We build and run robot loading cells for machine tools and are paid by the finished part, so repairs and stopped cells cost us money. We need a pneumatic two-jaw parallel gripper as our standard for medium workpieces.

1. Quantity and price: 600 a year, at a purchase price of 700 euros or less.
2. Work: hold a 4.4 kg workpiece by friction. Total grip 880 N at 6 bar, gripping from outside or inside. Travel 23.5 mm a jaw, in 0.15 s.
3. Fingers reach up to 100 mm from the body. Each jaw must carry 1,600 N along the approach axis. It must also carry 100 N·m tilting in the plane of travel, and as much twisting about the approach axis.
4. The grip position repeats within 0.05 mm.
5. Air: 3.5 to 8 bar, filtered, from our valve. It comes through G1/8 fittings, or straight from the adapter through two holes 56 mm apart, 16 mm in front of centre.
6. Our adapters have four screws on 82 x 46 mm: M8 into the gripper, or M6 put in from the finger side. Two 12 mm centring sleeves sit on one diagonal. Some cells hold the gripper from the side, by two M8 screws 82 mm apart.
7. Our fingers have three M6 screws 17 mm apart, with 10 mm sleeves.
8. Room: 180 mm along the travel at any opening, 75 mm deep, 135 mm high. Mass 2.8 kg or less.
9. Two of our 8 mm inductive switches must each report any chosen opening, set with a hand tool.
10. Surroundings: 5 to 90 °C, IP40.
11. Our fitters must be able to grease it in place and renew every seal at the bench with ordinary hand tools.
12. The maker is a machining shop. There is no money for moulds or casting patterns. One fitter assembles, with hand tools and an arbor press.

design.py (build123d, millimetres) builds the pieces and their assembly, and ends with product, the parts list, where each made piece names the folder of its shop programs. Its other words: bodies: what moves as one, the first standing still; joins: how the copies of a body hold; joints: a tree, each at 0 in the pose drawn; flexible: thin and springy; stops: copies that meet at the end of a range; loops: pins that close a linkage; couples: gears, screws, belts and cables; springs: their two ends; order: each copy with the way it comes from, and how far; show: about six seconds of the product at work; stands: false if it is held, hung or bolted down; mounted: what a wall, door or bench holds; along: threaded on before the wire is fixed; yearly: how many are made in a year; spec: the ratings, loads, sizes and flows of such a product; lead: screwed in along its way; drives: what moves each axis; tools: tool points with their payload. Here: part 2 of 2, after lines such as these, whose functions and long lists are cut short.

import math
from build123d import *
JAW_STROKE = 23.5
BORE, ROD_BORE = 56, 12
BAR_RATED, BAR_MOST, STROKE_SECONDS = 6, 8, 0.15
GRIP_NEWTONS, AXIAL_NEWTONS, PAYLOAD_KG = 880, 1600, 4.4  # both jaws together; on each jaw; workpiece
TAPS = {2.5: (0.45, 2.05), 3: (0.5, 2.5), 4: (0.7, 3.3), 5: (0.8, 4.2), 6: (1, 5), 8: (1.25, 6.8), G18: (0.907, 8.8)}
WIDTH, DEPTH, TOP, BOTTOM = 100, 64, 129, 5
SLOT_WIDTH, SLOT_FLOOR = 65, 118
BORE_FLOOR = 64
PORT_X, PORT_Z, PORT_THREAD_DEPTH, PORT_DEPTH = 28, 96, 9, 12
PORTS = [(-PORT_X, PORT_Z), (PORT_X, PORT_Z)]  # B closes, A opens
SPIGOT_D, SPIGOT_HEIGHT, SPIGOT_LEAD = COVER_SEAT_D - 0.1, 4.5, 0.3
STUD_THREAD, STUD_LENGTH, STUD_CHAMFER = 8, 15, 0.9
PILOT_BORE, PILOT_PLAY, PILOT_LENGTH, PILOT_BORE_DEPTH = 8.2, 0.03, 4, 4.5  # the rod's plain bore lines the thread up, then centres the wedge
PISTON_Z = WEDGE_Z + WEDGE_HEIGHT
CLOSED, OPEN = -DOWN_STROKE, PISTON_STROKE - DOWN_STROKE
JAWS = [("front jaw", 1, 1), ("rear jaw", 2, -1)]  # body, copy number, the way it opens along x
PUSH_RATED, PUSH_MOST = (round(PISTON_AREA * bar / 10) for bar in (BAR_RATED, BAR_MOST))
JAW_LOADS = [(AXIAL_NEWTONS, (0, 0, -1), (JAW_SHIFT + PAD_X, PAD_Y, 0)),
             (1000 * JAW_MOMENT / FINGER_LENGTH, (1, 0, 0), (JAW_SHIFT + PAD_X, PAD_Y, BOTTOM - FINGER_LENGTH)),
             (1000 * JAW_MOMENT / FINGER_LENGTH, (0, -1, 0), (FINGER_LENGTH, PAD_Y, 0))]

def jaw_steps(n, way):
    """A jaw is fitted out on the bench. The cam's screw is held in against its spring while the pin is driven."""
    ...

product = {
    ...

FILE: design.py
    "order": [
        {"put": ["Housing-1"]},
        {"put": ["Rod seal-1"], "from": [0, 0, 1], "travel": 80},
        {"put": ["Rod bush-1"], "from": [0, 0, 1], "travel": 80},
        {"put": ["Cover dowel-1"], "from": [0, 0, 1], "travel": 20},
        {"group": "rear jaw", "steps": jaw_steps(*JAWS[1][1:])},
        {"group": "jaw pair", "steps": [
            *jaw_steps(*JAWS[0][1:]),
            {"put": ["Wedge-1"], "from": [0, 1, 0], "travel": 20},
            {"put": ["@rear jaw"], "from": [0, 1, 0], "travel": 20}]},
        {"put": ["@jaw pair"], "from": [1, 0, 0], "travel": 120},
        {"group": "piston", "steps": [{"put": ["Piston-1"]}, {"put": ["Piston seal-1"], "from": [0, 0, -1], "travel": 60},
                                      {"put": ["Guide ring-1"], "from": [0, 0, 1], "travel": 15}]},
        # For this step the jaws are held closed: that lifts the wedge off the sheets into its pocket, with the stud in line with the bush.
        {"put": ["@piston"], "path": [[0, 0, STUD_LENGTH - PILOT_BORE_DEPTH], [0, 0, 100]], "lead": TAPS[STUD_THREAD][0], "at": [0, 0, PISTON_Z]},
        {"put": ["Duct seal-1", "Duct seal-2"], "from": [0, 0, 1], "travel": 20},
        {"group": "cover", "steps": [{"put": ["Cover-1"]}, {"put": ["Cover seal-1"], "from": [0, 0, -1], "travel": 10}]},
        {"put": ["@cover"], "from": [0, 0, 1], "travel": 20},
        {"put": [f"Cover screw-{n}" for n in (1, 2, 3, 4)], "from": [0, 0, 1], "travel": 25},
        {"put": [f"Port plug-{n}" for n in (1, 2, 3, 4)], "from": [0, 0, 1], "travel": 10},
        *[{"put": [f"Grease plug-{n}"], "from": [0, -way, 0], "travel": 10} for _, n, way in JAWS],
        *[{"put": [f"Switch cam-{n}"], "from": [-way, 0, 0], "travel": 40} for _, n, way in JAWS],  # turning its screw draws it in
        *[{"put": copies, "from": [-way, 0, 0], "travel": 25} for _, n, way in JAWS
          for copies in ([f"Sensor bracket-{n}"], [f"Bracket screw-{2 * n - 1}", f"Bracket screw-{2 * n}", f"Clamp screw-{n}"])],
        {"put": ["Label-1"], "from": [0, -1, 0], "travel": 10},
    ],
    "show": [{"move": {"piston": OPEN}, "seconds": 0.8}, {"move": {"piston": CLOSED}, "seconds": 1.5}, {"move": {"piston": OPEN}, "seconds": 1.5},
             {"move": {"piston": CLOSED}, "seconds": 1.2}, {"move": {"piston": 0}, "seconds": 1}],
    "stands": False,
    "mounted": ["Housing-1"],
    "spec": {
        "size": [None, DEPTH, TOP], "grams": 2700, "ip": 40,  # the length goes with the stroke: 148.5 over the jaws at either end
        "mates": [["Housing-1", "G1/8"], ["Housing-1", "M8"], ["Jaw-1", "M6"], ["Jaw-2", "M6"]],
        "work": [{"drive": "piston", "by": "fluid", "out": "front jaw", "travel": JAW_STROKE, "newtons": GRIP_NEWTONS, "rated": PUSH_RATED}],
        "loads": [{"in": "Housing-1", "bar": BAR_MOST},
                  *[{"on": f"Jaw-{n}", "newtons": newtons, "way": [way * u, way * v, w], "at": [way * x, way * y, z]}
                    for _, n, way in JAWS for newtons, (u, v, w), (x, y, z) in JAW_LOADS]],
        "flows": [{"of": "air", "bar": BAR_RATED, "in": [x, 2 - DEPTH / 2, PORT_Z], "out": [BORE / 4, 0, z], "bore": 3}
                  for (x, _), z in zip(PORTS, (BORE_FLOOR + 5, SLOT_FLOOR - SPIGOT_HEIGHT - 5))],
    },
}
